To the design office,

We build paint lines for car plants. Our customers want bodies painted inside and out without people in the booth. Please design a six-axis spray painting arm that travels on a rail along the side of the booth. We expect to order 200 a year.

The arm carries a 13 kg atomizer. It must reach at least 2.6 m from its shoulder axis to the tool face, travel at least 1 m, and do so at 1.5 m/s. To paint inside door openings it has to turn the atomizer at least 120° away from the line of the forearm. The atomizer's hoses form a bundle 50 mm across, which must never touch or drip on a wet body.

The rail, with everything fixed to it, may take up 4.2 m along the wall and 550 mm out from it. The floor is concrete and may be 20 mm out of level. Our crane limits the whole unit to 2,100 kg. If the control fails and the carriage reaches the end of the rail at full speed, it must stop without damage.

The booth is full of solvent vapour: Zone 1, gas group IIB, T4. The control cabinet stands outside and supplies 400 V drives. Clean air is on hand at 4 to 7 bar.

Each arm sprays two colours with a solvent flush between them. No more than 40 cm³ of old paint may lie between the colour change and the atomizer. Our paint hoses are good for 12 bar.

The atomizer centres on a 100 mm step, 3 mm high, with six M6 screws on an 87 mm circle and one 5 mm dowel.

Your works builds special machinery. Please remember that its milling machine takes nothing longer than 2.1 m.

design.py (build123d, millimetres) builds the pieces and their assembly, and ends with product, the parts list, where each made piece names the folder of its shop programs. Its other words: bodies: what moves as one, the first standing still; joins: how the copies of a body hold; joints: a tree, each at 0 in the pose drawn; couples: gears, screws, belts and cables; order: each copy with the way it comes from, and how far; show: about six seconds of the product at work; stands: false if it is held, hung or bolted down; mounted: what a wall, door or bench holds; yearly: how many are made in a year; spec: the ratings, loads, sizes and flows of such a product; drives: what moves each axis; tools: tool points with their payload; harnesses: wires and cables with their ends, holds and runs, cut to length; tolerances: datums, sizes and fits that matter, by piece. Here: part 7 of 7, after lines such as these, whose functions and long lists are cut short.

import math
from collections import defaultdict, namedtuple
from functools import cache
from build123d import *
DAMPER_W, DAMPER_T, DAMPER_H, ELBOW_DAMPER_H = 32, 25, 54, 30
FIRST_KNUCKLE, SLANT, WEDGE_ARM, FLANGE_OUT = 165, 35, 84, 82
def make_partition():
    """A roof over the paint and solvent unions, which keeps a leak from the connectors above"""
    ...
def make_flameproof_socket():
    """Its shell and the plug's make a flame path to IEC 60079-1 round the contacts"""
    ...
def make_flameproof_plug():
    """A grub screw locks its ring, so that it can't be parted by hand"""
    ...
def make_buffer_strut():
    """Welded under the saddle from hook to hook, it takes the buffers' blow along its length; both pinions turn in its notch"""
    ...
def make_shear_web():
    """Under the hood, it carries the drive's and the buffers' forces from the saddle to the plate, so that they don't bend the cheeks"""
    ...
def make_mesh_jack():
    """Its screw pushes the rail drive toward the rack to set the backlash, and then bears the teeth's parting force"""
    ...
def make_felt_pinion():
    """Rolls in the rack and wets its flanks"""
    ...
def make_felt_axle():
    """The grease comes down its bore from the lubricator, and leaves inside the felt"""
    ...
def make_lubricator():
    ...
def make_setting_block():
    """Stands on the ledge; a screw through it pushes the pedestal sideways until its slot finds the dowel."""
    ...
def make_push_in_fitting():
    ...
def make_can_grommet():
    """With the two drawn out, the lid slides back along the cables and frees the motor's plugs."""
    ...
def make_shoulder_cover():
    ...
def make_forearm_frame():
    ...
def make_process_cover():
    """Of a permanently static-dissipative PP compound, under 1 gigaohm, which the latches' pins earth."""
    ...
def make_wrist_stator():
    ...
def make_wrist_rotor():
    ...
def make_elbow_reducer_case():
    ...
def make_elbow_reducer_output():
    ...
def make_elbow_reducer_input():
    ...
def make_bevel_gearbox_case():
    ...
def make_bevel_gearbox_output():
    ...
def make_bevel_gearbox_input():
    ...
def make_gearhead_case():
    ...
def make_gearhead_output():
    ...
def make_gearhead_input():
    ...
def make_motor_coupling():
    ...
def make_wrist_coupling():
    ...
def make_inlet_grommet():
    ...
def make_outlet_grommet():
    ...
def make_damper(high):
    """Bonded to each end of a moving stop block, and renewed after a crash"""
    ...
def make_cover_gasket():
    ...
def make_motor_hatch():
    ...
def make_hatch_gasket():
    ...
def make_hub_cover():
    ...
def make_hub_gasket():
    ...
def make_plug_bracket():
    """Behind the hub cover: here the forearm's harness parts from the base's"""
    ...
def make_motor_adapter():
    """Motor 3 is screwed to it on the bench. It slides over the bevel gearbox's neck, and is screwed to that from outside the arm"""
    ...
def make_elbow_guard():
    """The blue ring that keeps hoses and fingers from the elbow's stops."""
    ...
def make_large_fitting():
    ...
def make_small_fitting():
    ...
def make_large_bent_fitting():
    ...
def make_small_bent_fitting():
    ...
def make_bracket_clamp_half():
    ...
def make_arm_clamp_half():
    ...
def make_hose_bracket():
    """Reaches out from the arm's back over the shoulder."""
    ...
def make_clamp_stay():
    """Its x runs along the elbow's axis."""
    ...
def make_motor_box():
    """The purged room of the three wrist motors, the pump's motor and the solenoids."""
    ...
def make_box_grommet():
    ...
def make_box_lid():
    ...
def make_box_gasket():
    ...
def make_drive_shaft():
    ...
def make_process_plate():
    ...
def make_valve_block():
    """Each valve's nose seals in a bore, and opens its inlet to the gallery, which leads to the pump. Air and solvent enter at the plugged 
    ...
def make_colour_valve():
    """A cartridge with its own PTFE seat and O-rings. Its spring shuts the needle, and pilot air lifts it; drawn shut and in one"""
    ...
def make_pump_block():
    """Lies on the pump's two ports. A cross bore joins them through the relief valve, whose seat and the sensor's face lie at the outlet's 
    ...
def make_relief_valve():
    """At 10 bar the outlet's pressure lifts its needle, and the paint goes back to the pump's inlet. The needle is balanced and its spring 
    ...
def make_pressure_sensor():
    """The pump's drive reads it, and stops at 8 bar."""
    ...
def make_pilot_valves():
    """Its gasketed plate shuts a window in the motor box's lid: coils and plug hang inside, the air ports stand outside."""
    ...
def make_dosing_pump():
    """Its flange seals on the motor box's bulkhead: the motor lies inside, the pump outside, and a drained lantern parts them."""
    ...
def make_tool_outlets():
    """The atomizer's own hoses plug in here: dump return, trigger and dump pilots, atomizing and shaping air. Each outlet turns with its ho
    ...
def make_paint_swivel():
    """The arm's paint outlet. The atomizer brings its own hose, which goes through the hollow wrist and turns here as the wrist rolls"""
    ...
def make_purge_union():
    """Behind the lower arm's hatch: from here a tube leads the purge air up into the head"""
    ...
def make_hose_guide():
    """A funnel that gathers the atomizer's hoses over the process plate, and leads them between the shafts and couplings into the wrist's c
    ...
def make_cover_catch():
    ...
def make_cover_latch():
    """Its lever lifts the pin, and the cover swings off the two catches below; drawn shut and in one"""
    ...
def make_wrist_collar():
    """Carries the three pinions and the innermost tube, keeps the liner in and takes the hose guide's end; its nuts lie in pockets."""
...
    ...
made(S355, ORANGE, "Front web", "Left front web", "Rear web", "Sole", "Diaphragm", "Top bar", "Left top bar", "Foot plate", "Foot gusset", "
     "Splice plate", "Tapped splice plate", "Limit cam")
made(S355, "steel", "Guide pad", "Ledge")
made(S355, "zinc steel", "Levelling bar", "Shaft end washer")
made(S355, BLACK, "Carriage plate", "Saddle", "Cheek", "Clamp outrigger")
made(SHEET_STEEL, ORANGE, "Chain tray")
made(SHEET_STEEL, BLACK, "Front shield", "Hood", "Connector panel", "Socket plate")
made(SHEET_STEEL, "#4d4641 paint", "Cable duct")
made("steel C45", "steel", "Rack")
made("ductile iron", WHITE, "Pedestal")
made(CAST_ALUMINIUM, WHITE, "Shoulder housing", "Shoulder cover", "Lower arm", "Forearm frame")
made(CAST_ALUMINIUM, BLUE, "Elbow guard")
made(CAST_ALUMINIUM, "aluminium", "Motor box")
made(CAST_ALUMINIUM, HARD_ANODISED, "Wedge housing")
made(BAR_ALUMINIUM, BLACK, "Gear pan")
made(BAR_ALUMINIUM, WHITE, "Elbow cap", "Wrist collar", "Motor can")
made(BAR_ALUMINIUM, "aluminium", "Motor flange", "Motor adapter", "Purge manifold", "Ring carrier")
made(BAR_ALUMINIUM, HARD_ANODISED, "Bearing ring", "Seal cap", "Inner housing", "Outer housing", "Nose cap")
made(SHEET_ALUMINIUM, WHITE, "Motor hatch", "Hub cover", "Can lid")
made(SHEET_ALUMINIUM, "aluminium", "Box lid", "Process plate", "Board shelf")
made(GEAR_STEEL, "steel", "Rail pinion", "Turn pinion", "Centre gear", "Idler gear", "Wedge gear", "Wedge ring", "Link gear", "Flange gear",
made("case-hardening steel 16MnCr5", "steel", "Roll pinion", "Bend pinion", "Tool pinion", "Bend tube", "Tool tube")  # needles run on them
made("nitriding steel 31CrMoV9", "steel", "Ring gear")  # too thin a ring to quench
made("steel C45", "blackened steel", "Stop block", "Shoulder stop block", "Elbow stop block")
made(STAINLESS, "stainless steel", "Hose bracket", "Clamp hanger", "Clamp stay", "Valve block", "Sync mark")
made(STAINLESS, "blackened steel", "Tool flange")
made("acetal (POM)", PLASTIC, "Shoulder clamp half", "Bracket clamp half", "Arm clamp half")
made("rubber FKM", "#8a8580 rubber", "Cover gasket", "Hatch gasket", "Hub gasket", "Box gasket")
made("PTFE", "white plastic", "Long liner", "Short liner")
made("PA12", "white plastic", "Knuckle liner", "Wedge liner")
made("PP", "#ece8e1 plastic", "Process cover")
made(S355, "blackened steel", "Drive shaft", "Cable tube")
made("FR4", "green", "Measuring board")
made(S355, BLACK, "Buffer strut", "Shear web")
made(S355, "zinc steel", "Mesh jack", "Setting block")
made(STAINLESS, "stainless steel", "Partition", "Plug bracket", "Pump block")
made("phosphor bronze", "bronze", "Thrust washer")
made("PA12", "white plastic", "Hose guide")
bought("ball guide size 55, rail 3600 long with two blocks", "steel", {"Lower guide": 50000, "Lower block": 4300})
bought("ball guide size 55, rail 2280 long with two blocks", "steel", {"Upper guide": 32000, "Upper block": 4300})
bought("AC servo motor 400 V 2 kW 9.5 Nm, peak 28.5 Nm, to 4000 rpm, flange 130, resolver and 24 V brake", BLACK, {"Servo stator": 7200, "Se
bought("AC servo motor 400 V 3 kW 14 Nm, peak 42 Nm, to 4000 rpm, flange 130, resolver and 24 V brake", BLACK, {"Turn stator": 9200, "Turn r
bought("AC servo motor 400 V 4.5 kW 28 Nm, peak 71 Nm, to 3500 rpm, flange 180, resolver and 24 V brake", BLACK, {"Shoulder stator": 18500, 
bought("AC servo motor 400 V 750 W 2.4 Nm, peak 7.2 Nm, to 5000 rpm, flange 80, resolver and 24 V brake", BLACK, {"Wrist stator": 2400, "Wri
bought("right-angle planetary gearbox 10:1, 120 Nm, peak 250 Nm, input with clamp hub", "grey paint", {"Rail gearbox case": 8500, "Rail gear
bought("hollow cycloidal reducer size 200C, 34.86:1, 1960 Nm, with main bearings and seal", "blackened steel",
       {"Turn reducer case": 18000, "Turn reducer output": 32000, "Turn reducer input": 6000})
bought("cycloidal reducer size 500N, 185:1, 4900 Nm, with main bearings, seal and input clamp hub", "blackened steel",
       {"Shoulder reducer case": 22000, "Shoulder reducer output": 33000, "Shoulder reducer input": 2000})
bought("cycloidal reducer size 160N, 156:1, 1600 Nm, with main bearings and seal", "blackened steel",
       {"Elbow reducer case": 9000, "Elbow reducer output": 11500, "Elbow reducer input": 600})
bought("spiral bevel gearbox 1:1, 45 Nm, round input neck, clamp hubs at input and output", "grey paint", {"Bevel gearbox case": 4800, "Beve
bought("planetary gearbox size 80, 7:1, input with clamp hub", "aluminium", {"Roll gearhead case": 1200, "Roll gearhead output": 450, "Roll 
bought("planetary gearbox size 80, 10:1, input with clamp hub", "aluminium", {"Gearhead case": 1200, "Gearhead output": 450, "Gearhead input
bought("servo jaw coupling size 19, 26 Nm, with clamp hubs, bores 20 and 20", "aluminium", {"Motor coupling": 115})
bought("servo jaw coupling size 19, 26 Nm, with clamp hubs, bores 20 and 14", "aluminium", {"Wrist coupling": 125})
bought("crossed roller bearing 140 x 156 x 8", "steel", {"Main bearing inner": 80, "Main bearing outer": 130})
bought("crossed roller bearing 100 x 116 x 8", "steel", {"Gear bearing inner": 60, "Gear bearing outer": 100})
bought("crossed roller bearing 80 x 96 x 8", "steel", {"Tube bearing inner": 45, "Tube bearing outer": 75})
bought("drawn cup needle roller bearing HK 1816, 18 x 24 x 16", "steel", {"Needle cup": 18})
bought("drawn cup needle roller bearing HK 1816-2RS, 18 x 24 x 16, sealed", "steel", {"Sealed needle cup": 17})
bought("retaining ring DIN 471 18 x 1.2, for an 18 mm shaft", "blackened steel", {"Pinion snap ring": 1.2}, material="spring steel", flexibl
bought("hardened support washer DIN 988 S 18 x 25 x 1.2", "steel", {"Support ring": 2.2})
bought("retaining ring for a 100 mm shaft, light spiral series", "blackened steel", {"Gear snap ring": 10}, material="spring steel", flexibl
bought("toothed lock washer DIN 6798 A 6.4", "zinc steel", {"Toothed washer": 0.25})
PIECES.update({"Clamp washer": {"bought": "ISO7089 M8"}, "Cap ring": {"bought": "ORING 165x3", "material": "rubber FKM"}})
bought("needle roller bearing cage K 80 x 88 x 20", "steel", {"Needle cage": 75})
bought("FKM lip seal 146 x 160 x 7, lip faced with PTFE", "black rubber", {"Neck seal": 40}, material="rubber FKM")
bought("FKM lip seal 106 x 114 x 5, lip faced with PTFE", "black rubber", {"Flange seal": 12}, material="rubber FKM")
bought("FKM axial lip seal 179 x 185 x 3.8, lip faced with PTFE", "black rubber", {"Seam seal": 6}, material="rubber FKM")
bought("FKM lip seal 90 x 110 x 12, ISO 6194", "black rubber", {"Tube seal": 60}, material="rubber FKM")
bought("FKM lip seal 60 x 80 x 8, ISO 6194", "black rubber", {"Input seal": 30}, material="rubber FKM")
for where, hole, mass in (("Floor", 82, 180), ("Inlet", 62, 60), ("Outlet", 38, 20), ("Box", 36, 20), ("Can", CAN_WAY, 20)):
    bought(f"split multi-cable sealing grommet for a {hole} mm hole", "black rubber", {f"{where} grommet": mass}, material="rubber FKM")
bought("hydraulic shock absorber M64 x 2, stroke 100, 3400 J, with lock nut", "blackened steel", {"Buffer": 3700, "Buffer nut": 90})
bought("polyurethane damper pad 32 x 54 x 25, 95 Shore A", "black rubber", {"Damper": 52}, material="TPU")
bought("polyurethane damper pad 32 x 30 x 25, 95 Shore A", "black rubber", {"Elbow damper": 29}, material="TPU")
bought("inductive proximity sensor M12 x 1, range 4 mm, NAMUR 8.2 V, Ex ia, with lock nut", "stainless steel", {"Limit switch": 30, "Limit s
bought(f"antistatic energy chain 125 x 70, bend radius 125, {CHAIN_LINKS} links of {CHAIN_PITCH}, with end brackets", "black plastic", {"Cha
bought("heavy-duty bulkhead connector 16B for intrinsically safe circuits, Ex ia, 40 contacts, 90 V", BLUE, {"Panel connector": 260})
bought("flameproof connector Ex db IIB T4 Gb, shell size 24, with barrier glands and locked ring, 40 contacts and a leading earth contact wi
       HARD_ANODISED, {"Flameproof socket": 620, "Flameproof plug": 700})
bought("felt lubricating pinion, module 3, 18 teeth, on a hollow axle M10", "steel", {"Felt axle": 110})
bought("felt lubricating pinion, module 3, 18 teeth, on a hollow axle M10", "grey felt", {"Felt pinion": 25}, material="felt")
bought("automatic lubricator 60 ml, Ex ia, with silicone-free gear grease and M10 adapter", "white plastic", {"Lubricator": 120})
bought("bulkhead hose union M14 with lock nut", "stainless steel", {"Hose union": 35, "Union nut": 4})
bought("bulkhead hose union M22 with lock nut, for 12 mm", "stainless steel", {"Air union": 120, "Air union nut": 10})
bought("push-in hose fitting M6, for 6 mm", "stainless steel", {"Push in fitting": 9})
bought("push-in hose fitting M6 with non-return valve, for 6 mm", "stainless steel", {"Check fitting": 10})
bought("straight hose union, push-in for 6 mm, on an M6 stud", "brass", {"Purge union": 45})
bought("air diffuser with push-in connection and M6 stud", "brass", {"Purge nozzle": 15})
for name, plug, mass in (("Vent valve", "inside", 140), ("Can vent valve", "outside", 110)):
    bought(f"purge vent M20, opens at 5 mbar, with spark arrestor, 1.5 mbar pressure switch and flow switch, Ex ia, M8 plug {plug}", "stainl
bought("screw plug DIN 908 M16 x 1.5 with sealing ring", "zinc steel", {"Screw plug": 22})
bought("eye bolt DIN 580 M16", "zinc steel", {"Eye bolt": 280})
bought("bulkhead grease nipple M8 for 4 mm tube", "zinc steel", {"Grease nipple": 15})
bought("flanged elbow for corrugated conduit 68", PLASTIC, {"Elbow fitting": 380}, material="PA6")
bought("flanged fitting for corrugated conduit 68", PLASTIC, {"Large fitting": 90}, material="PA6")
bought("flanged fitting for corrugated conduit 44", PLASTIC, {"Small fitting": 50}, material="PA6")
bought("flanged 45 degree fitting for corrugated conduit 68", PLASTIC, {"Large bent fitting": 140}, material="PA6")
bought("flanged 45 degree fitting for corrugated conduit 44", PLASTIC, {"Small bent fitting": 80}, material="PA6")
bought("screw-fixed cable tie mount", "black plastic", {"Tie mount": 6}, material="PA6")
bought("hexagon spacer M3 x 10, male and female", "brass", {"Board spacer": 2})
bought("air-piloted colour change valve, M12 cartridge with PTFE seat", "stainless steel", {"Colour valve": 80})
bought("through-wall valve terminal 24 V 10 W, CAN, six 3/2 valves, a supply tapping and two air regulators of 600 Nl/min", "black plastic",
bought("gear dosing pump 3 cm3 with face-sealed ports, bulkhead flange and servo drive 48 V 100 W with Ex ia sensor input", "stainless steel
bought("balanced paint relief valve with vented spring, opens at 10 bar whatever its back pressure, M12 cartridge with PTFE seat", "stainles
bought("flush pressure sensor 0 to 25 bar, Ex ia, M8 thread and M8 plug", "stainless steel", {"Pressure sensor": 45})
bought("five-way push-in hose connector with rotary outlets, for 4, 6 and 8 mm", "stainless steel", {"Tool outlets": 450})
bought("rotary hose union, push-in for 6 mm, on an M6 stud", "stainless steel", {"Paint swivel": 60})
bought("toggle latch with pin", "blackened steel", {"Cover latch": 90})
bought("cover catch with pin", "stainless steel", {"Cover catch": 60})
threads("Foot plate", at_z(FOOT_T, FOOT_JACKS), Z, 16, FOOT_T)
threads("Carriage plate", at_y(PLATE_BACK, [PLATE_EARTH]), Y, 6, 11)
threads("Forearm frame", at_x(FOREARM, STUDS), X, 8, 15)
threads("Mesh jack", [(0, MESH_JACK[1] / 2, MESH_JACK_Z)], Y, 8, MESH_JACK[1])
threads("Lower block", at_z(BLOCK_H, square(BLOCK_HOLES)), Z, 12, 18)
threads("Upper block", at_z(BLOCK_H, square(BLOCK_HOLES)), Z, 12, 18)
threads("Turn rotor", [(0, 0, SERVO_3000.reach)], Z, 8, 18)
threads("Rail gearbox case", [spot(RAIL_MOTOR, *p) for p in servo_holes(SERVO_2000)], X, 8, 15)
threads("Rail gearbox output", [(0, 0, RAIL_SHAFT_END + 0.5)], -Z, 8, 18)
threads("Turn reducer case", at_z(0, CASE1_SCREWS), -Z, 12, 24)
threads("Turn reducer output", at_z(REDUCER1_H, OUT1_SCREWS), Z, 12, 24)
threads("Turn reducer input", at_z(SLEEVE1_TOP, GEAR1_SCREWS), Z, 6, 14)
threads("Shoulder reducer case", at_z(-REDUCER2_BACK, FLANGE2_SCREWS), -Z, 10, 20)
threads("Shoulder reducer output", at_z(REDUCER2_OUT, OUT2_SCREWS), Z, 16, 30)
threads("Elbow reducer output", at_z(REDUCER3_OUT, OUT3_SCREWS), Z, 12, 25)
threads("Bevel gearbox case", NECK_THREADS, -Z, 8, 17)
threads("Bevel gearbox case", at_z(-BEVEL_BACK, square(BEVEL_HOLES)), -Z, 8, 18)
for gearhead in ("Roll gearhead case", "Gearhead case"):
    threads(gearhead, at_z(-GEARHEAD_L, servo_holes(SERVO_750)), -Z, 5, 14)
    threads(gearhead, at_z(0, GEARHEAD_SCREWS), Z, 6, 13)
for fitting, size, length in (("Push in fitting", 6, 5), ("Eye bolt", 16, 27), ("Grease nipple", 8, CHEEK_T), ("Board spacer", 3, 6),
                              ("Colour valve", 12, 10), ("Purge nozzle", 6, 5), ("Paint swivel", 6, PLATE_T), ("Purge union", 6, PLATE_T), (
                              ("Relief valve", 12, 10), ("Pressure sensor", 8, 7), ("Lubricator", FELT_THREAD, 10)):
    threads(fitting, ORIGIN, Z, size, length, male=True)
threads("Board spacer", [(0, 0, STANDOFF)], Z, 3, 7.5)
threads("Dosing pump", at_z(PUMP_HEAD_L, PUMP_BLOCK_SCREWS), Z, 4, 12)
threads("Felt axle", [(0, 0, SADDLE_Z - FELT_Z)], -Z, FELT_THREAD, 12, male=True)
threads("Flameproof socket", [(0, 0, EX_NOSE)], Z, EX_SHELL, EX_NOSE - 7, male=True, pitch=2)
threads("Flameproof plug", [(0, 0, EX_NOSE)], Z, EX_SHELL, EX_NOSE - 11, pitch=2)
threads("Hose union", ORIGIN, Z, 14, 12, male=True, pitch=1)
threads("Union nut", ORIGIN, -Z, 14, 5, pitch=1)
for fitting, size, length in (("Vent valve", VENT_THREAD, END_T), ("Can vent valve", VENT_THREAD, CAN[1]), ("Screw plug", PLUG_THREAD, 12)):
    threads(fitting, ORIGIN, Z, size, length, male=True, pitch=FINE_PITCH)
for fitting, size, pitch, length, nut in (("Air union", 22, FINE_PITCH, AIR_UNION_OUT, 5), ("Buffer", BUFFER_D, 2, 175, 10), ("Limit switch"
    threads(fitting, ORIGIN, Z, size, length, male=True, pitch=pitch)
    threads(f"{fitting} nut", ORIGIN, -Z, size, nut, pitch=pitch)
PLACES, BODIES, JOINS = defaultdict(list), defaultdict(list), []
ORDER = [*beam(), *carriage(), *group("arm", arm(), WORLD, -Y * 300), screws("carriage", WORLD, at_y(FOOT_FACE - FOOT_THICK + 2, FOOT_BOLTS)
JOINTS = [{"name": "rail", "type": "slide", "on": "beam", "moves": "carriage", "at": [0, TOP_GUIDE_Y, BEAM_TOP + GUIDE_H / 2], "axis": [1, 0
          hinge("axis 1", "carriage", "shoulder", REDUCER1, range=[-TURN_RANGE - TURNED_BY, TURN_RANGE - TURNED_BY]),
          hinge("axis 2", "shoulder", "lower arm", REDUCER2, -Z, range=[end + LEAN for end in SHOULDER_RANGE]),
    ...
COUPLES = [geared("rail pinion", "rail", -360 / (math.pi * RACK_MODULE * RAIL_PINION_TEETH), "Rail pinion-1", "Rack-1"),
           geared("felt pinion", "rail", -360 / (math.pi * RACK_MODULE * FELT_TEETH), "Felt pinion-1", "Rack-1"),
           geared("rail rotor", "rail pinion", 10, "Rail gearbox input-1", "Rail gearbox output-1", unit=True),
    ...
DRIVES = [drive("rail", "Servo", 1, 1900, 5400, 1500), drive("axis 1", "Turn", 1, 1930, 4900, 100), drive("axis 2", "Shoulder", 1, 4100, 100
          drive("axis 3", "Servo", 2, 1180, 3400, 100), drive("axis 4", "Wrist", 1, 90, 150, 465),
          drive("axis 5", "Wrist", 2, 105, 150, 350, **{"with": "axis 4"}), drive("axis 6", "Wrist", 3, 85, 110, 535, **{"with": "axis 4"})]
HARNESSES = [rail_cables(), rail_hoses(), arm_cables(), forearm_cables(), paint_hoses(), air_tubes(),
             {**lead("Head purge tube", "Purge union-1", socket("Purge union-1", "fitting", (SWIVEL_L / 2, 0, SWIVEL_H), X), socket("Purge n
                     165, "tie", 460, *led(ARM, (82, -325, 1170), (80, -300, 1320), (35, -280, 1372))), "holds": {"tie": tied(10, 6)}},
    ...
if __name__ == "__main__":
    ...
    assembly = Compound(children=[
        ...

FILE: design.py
        PLACES["Bevel gearbox case"][0] * make_bevel_gearbox_case(),  # Bevel gearbox case-1
        PLACES["Bevel gearbox output"][0] * make_bevel_gearbox_output(),  # Bevel gearbox output-1
        PLACES["Bevel gearbox input"][0] * make_bevel_gearbox_input(),  # Bevel gearbox input-1
        PLACES["Elbow reducer case"][0] * make_elbow_reducer_case(),  # Elbow reducer case-1
        PLACES["Elbow reducer output"][0] * make_elbow_reducer_output(),  # Elbow reducer output-1
        PLACES["Elbow reducer input"][0] * make_elbow_reducer_input(),  # Elbow reducer input-1
        *[at * make_cap_screw(8, 40) for at in PLACES["Cap screw M8x40"]],  # Cap screw M8x40
        PLACES["Motor adapter"][0] * make_motor_adapter(),  # Motor adapter-1
        PLACES["Set screw M12x12"][0] * make_set_screw(12, 12),  # Set screw M12x12-1
        PLACES["Elbow guard"][0] * make_elbow_guard(),  # Elbow guard-1
        PLACES["Inlet grommet"][0] * make_inlet_grommet(),  # Inlet grommet-1
        PLACES["Outlet grommet"][0] * make_outlet_grommet(),  # Outlet grommet-1
        PLACES["Large fitting"][0] * make_large_fitting(),  # Large fitting-1
        PLACES["Small fitting"][0] * make_small_fitting(),  # Small fitting-1
        PLACES["Hose bracket"][0] * make_hose_bracket(),  # Hose bracket-1
        PLACES["Clamp stay"][0] * make_clamp_stay(),  # Clamp stay-1
        *[at * make_bracket_clamp_half() for at in PLACES["Bracket clamp half"]],  # Bracket clamp half
        *[at * make_arm_clamp_half() for at in PLACES["Arm clamp half"]],  # Arm clamp half
        *[at * make_washer(16) for at in PLACES["Washer M16"]],  # Washer M16
        *[at * make_cap_screw(16, 55) for at in PLACES["Cap screw M16x55"]],  # Cap screw M16x55
        PLACES["Forearm frame"][0] * make_forearm_frame(),  # Forearm frame-1
        *[at * make_damper(ELBOW_DAMPER_H) for at in PLACES["Elbow damper"]],  # Elbow damper
        PLACES["Small bent fitting"][0] * make_small_bent_fitting(),  # Small bent fitting-1

        PLACES["Large bent fitting"][0] * make_large_bent_fitting(),  # Large bent fitting-1
        *[at * make_stud(8, 30) for at in PLACES["Stud M8x30"]],  # Stud M8x30
        PLACES["Motor box"][0] * make_motor_box(),  # Motor box-1
        PLACES["Box grommet"][0] * make_box_grommet(),  # Box grommet-1
        PLACES["Roll gearhead case"][0] * make_gearhead_case(),  # Roll gearhead case-1
        PLACES["Roll gearhead output"][0] * make_gearhead_output(),  # Roll gearhead output-1
        PLACES["Roll gearhead input"][0] * make_gearhead_input(),  # Roll gearhead input-1
        *[at * make_wrist_stator() for at in PLACES["Wrist stator"]],  # Wrist stator
        *[at * make_wrist_rotor() for at in PLACES["Wrist rotor"]],  # Wrist rotor
        *[at * make_cap_screw(6, 25) for at in PLACES["Cap screw M6x25"]],  # Cap screw M6x25
        *[at * make_gearhead_case() for at in PLACES["Gearhead case"]],  # Gearhead case
        *[at * make_gearhead_output() for at in PLACES["Gearhead output"]],  # Gearhead output
        *[at * make_gearhead_input() for at in PLACES["Gearhead input"]],  # Gearhead input
        PLACES["Dosing pump"][0] * make_dosing_pump(),  # Dosing pump-1
        *[at * make_drive_shaft() for at in PLACES["Drive shaft"]],  # Drive shaft
        *[at * make_motor_coupling() for at in PLACES["Motor coupling"]],  # Motor coupling
        *[at * make_wrist_coupling() for at in PLACES["Wrist coupling"]],  # Wrist coupling
        PLACES["Wedge housing"][0] * make_wedge_housing(),  # Wedge housing-1
        *[at * make_idler_gear() for at in PLACES["Idler gear"]],  # Idler gear
        *[at * make_gear_bearing_inner() for at in PLACES["Gear bearing inner"]],  # Gear bearing inner
        *[at * make_gear_bearing_outer() for at in PLACES["Gear bearing outer"]],  # Gear bearing outer
        *[at * make_gear_snap_ring() for at in PLACES["Gear snap ring"]],  # Gear snap ring
        *[at * make_link_gear() for at in PLACES["Link gear"]],  # Link gear
        *[at * make_bonded_pin(5, 12) for at in PLACES["Bonded pin 5x12"]],  # Bonded pin 5x12
        PLACES["Wedge gear"][0] * make_wedge_gear(),  # Wedge gear-1
        *[at * make_main_bearing_inner() for at in PLACES["Main bearing inner"]],  # Main bearing inner
        *[at * make_main_bearing_outer() for at in PLACES["Main bearing outer"]],  # Main bearing outer
        *[at * make_cap_screw(4, 20) for at in PLACES["Cap screw M4x20"]],  # Cap screw M4x20
        PLACES["Wedge ring"][0] * make_wedge_ring(),  # Wedge ring-1
        *[at * make_wedge_liner() for at in PLACES["Wedge liner"]],  # Wedge liner
        PLACES["Inner housing"][0] * make_inner_housing(),  # Inner housing-1
        *[at * make_knuckle_liner() for at in PLACES["Knuckle liner"]],  # Knuckle liner
        *[at * make_seam_seal() for at in PLACES["Seam seal"]],  # Seam seal
        *[at * make_cap_screw(4, 50) for at in PLACES["Cap screw M4x50"]],  # Cap screw M4x50
        PLACES["Outer housing"][0] * make_outer_housing(),  # Outer housing-1
        *[at * make_set_screw(6, 6) for at in PLACES["Set screw M6x6"]],  # Set screw M6x6
        PLACES["Flange gear"][0] * make_flange_gear(),  # Flange gear-1
        PLACES["Nose cap"][0] * make_nose_cap(),  # Nose cap-1
        PLACES["Short liner"][0] * make_short_liner(),  # Short liner-1
        PLACES["Tool flange"][0] * make_tool_flange(),  # Tool flange-1
        *[at * make_cap_screw(3, 16) for at in PLACES["Cap screw M3x16"]],  # Cap screw M3x16
        PLACES["Flange seal"][0] * make_flange_seal(),  # Flange seal-1
        PLACES["Seal cap"][0] * make_seal_cap(),  # Seal cap-1
        PLACES["Bend tube"][0] * make_bend_tube(),  # Bend tube-1
        PLACES["Tool tube"][0] * make_tool_tube(),  # Tool tube-1
        PLACES["Neck seal"][0] * make_neck_seal(),  # Neck seal-1
        PLACES["Bearing ring"][0] * make_bearing_ring(),  # Bearing ring-1
        PLACES["Ring carrier"][0] * make_ring_carrier(),  # Ring carrier-1
        PLACES["Ring gear"][0] * make_ring_gear(),  # Ring gear-1
        *[at * make_bonded_pin(2.5, 10) for at in PLACES["Bonded pin 2.5x10"]],  # Bonded pin 2.5x10
        *[at * make_cap_screw(3, 10) for at in PLACES["Cap screw M3x10"]],  # Cap screw M3x10
        *[at * make_cap_screw(4, 16) for at in PLACES["Cap screw M4x16"]],  # Cap screw M4x16
        PLACES["Long liner"][0] * make_long_liner(),  # Long liner-1
        PLACES["Needle cage"][0] * make_needle_cage(),  # Needle cage-1
        PLACES["Wrist collar"][0] * make_wrist_collar(),  # Wrist collar-1
        PLACES["Tube bearing inner"][0] * make_tube_bearing_inner(),  # Tube bearing inner-1
        PLACES["Tube bearing outer"][0] * make_tube_bearing_outer(),  # Tube bearing outer-1
        *[at * make_eccentric_sleeve() for at in PLACES["Eccentric sleeve"]],  # Eccentric sleeve
        PLACES["Roll pinion"][0] * make_roll_pinion(),  # Roll pinion-1
        *[at * make_needle_cup() for at in PLACES["Sealed needle cup"]],  # Sealed needle cup
        *[at * make_needle_cup() for at in PLACES["Needle cup"]],  # Needle cup
        *[at * make_pinion_snap_ring() for at in PLACES["Pinion snap ring"]],  # Pinion snap ring
        *[at * make_set_screw(5, 16) for at in PLACES["Set screw M5x16"]],  # Set screw M5x16
        PLACES["Bend pinion"][0] * make_bend_pinion(),  # Bend pinion-1
        PLACES["Tool pinion"][0] * make_tool_pinion(),  # Tool pinion-1
        *[at * make_cap_screw(4, 100) for at in PLACES["Cap screw M4x100"]],  # Cap screw M4x100
        *[at * make_nut(8) for at in PLACES["Nut M8"]],  # Nut M8
        PLACES["Process plate"][0] * make_process_plate(),  # Process plate-1
        PLACES["Paint swivel"][0] * make_paint_swivel(),  # Paint swivel-1
        PLACES["Valve block"][0] * make_valve_block(),  # Valve block-1
        *[at * make_cap_screw(5, 35) for at in PLACES["Cap screw M5x35"]],  # Cap screw M5x35
        *[at * make_colour_valve() for at in PLACES["Colour valve"]],  # Colour valve
        PLACES["Tool outlets"][0] * make_tool_outlets(),  # Tool outlets-1
        *[at * make_cap_screw(5, 12) for at in PLACES["Cap screw M5x12"]],  # Cap screw M5x12
        *[at * make_cap_screw(20, 60) for at in PLACES["Cap screw M20x60"]],  # Cap screw M20x60
        PLACES["Cover gasket"][0] * make_cover_gasket(),  # Cover gasket-1
        PLACES["Shoulder cover"][0] * make_shoulder_cover(),  # Shoulder cover-1
        PLACES["Hub gasket"][0] * make_hub_gasket(),  # Hub gasket-1
        PLACES["Hub cover"][0] * make_hub_cover(),  # Hub cover-1
        PLACES["Hatch gasket"][0] * make_hatch_gasket(),  # Hatch gasket-1
        PLACES["Motor hatch"][0] * make_motor_hatch(),  # Motor hatch-1
        PLACES["Box gasket"][0] * make_box_gasket(),  # Box gasket-1
        PLACES["Box lid"][0] * make_box_lid(),  # Box lid-1
        PLACES["Pilot valves"][0] * make_pilot_valves(),  # Pilot valves-1
        PLACES["Process cover"][0] * make_process_cover(),  # Process cover-1
        *[at * make_cover_latch() for at in PLACES["Cover latch"]],  # Cover latch
        *[at * make_cover_catch() for at in PLACES["Cover catch"]],  # Cover catch
        PLACES["Buffer strut"][0] * make_buffer_strut(),  # Buffer strut-1
        PLACES["Shear web"][0] * make_shear_web(),  # Shear web-1
        PLACES["Setting block"][0] * make_setting_block(),  # Setting block-1
        PLACES["Mesh jack"][0] * make_mesh_jack(),  # Mesh jack-1
        PLACES["Felt axle"][0] * make_felt_axle(),  # Felt axle-1
        PLACES["Felt pinion"][0] * make_felt_pinion(),  # Felt pinion-1
        PLACES["Lubricator"][0] * make_lubricator(),  # Lubricator-1
        PLACES["Purge union"][0] * make_purge_union(),  # Purge union-1
        PLACES["Plug bracket"][0] * make_plug_bracket(),  # Plug bracket-1
        PLACES["Pump block"][0] * make_pump_block(),  # Pump block-1
        PLACES["Relief valve"][0] * make_relief_valve(),  # Relief valve-1
        PLACES["Pressure sensor"][0] * make_pressure_sensor(),  # Pressure sensor-1
        PLACES["Hose guide"][0] * make_hose_guide(),  # Hose guide-1
        PLACES["Set screw M8x40"][0] * make_set_screw(8, 40),  # Set screw M8x40-1
        *[at * make_flameproof_socket() for at in PLACES["Flameproof socket"]],  # Flameproof socket
        *[at * make_flameproof_plug() for at in PLACES["Flameproof plug"]],  # Flameproof plug
        *[at * make_partition() for at in PLACES["Partition"]],  # Partition
        *[at * make_can_grommet() for at in PLACES["Can grommet"]],  # Can grommet
        *[at * make_thrust_washer() for at in PLACES["Thrust washer"]],  # Thrust washer
        *[at * make_support_ring() for at in PLACES["Support ring"]],  # Support ring
        *[at * make_push_in_fitting() for at in PLACES["Check fitting"]],  # Check fitting
        *[at * make_cap_screw(4, 6) for at in PLACES["Cap screw M4x6"]],  # Cap screw M4x6
        *[at * make_cap_screw(4, 40) for at in PLACES["Cap screw M4x40"]],  # Cap screw M4x40
        *[at * make_cap_screw(5, 10) for at in PLACES["Cap screw M5x10"]],  # Cap screw M5x10
    ])

product = {
    "name": "Six-axis painting arm on a side-mounted rail",
    "yearly": 200,
    "pieces": PIECES,
    "bodies": dict(BODIES),
    "joins": JOINS,
    "joints": JOINTS,
    "couples": COUPLES,
    "drives": DRIVES,
    "tools": [{"on": "Tool flange-1", "at": spot(OUTER, 0, 0, -FLANGE_OUT), "payload_kg": 13}],
    "harnesses": HARNESSES,
    "order": ORDER,
    "tolerances": {"together": [["Splice plate", "Tapped splice plate"]]},
    "show": [{"move": {"axis 1": 23, "axis 2": 50, "axis 3": -65, "axis 5": 55}, "seconds": 1.4},
             {"move": {"rail": -730, "axis 1": -15, "axis 6": 90}, "seconds": 1.3},
             {"move": {"axis 4": 90, "axis 2": 35, "axis 3": -40}, "seconds": 0.5, "steady": True},
             {"move": {"rail": 230, "axis 1": 60, "axis 6": -90}, "seconds": 1.5},
             {"move": {"axis 4": 0}, "seconds": 0.5, "steady": True},
             {"move": {"rail": 0, "axis 1": 0, "axis 2": 0, "axis 3": 0, "axis 5": 0, "axis 6": 0}, "seconds": 1.2}],
    "stands": False,
    "mounted": [name for name in BODIES["beam"] if name.startswith("Foot plate")],
    # 600 kg for the arm; carriage, 300 kg, and 3.7 m of beam, 950 kg, are estimates
    "spec": {"grams": 1850000, "volts": 400, "loads": [{"on": "Tool flange-1", "newtons": 130, "way": [0, 0, -1], "at": spot(OUTER, 0, 0, -FLANGE_OUT)}]},
}
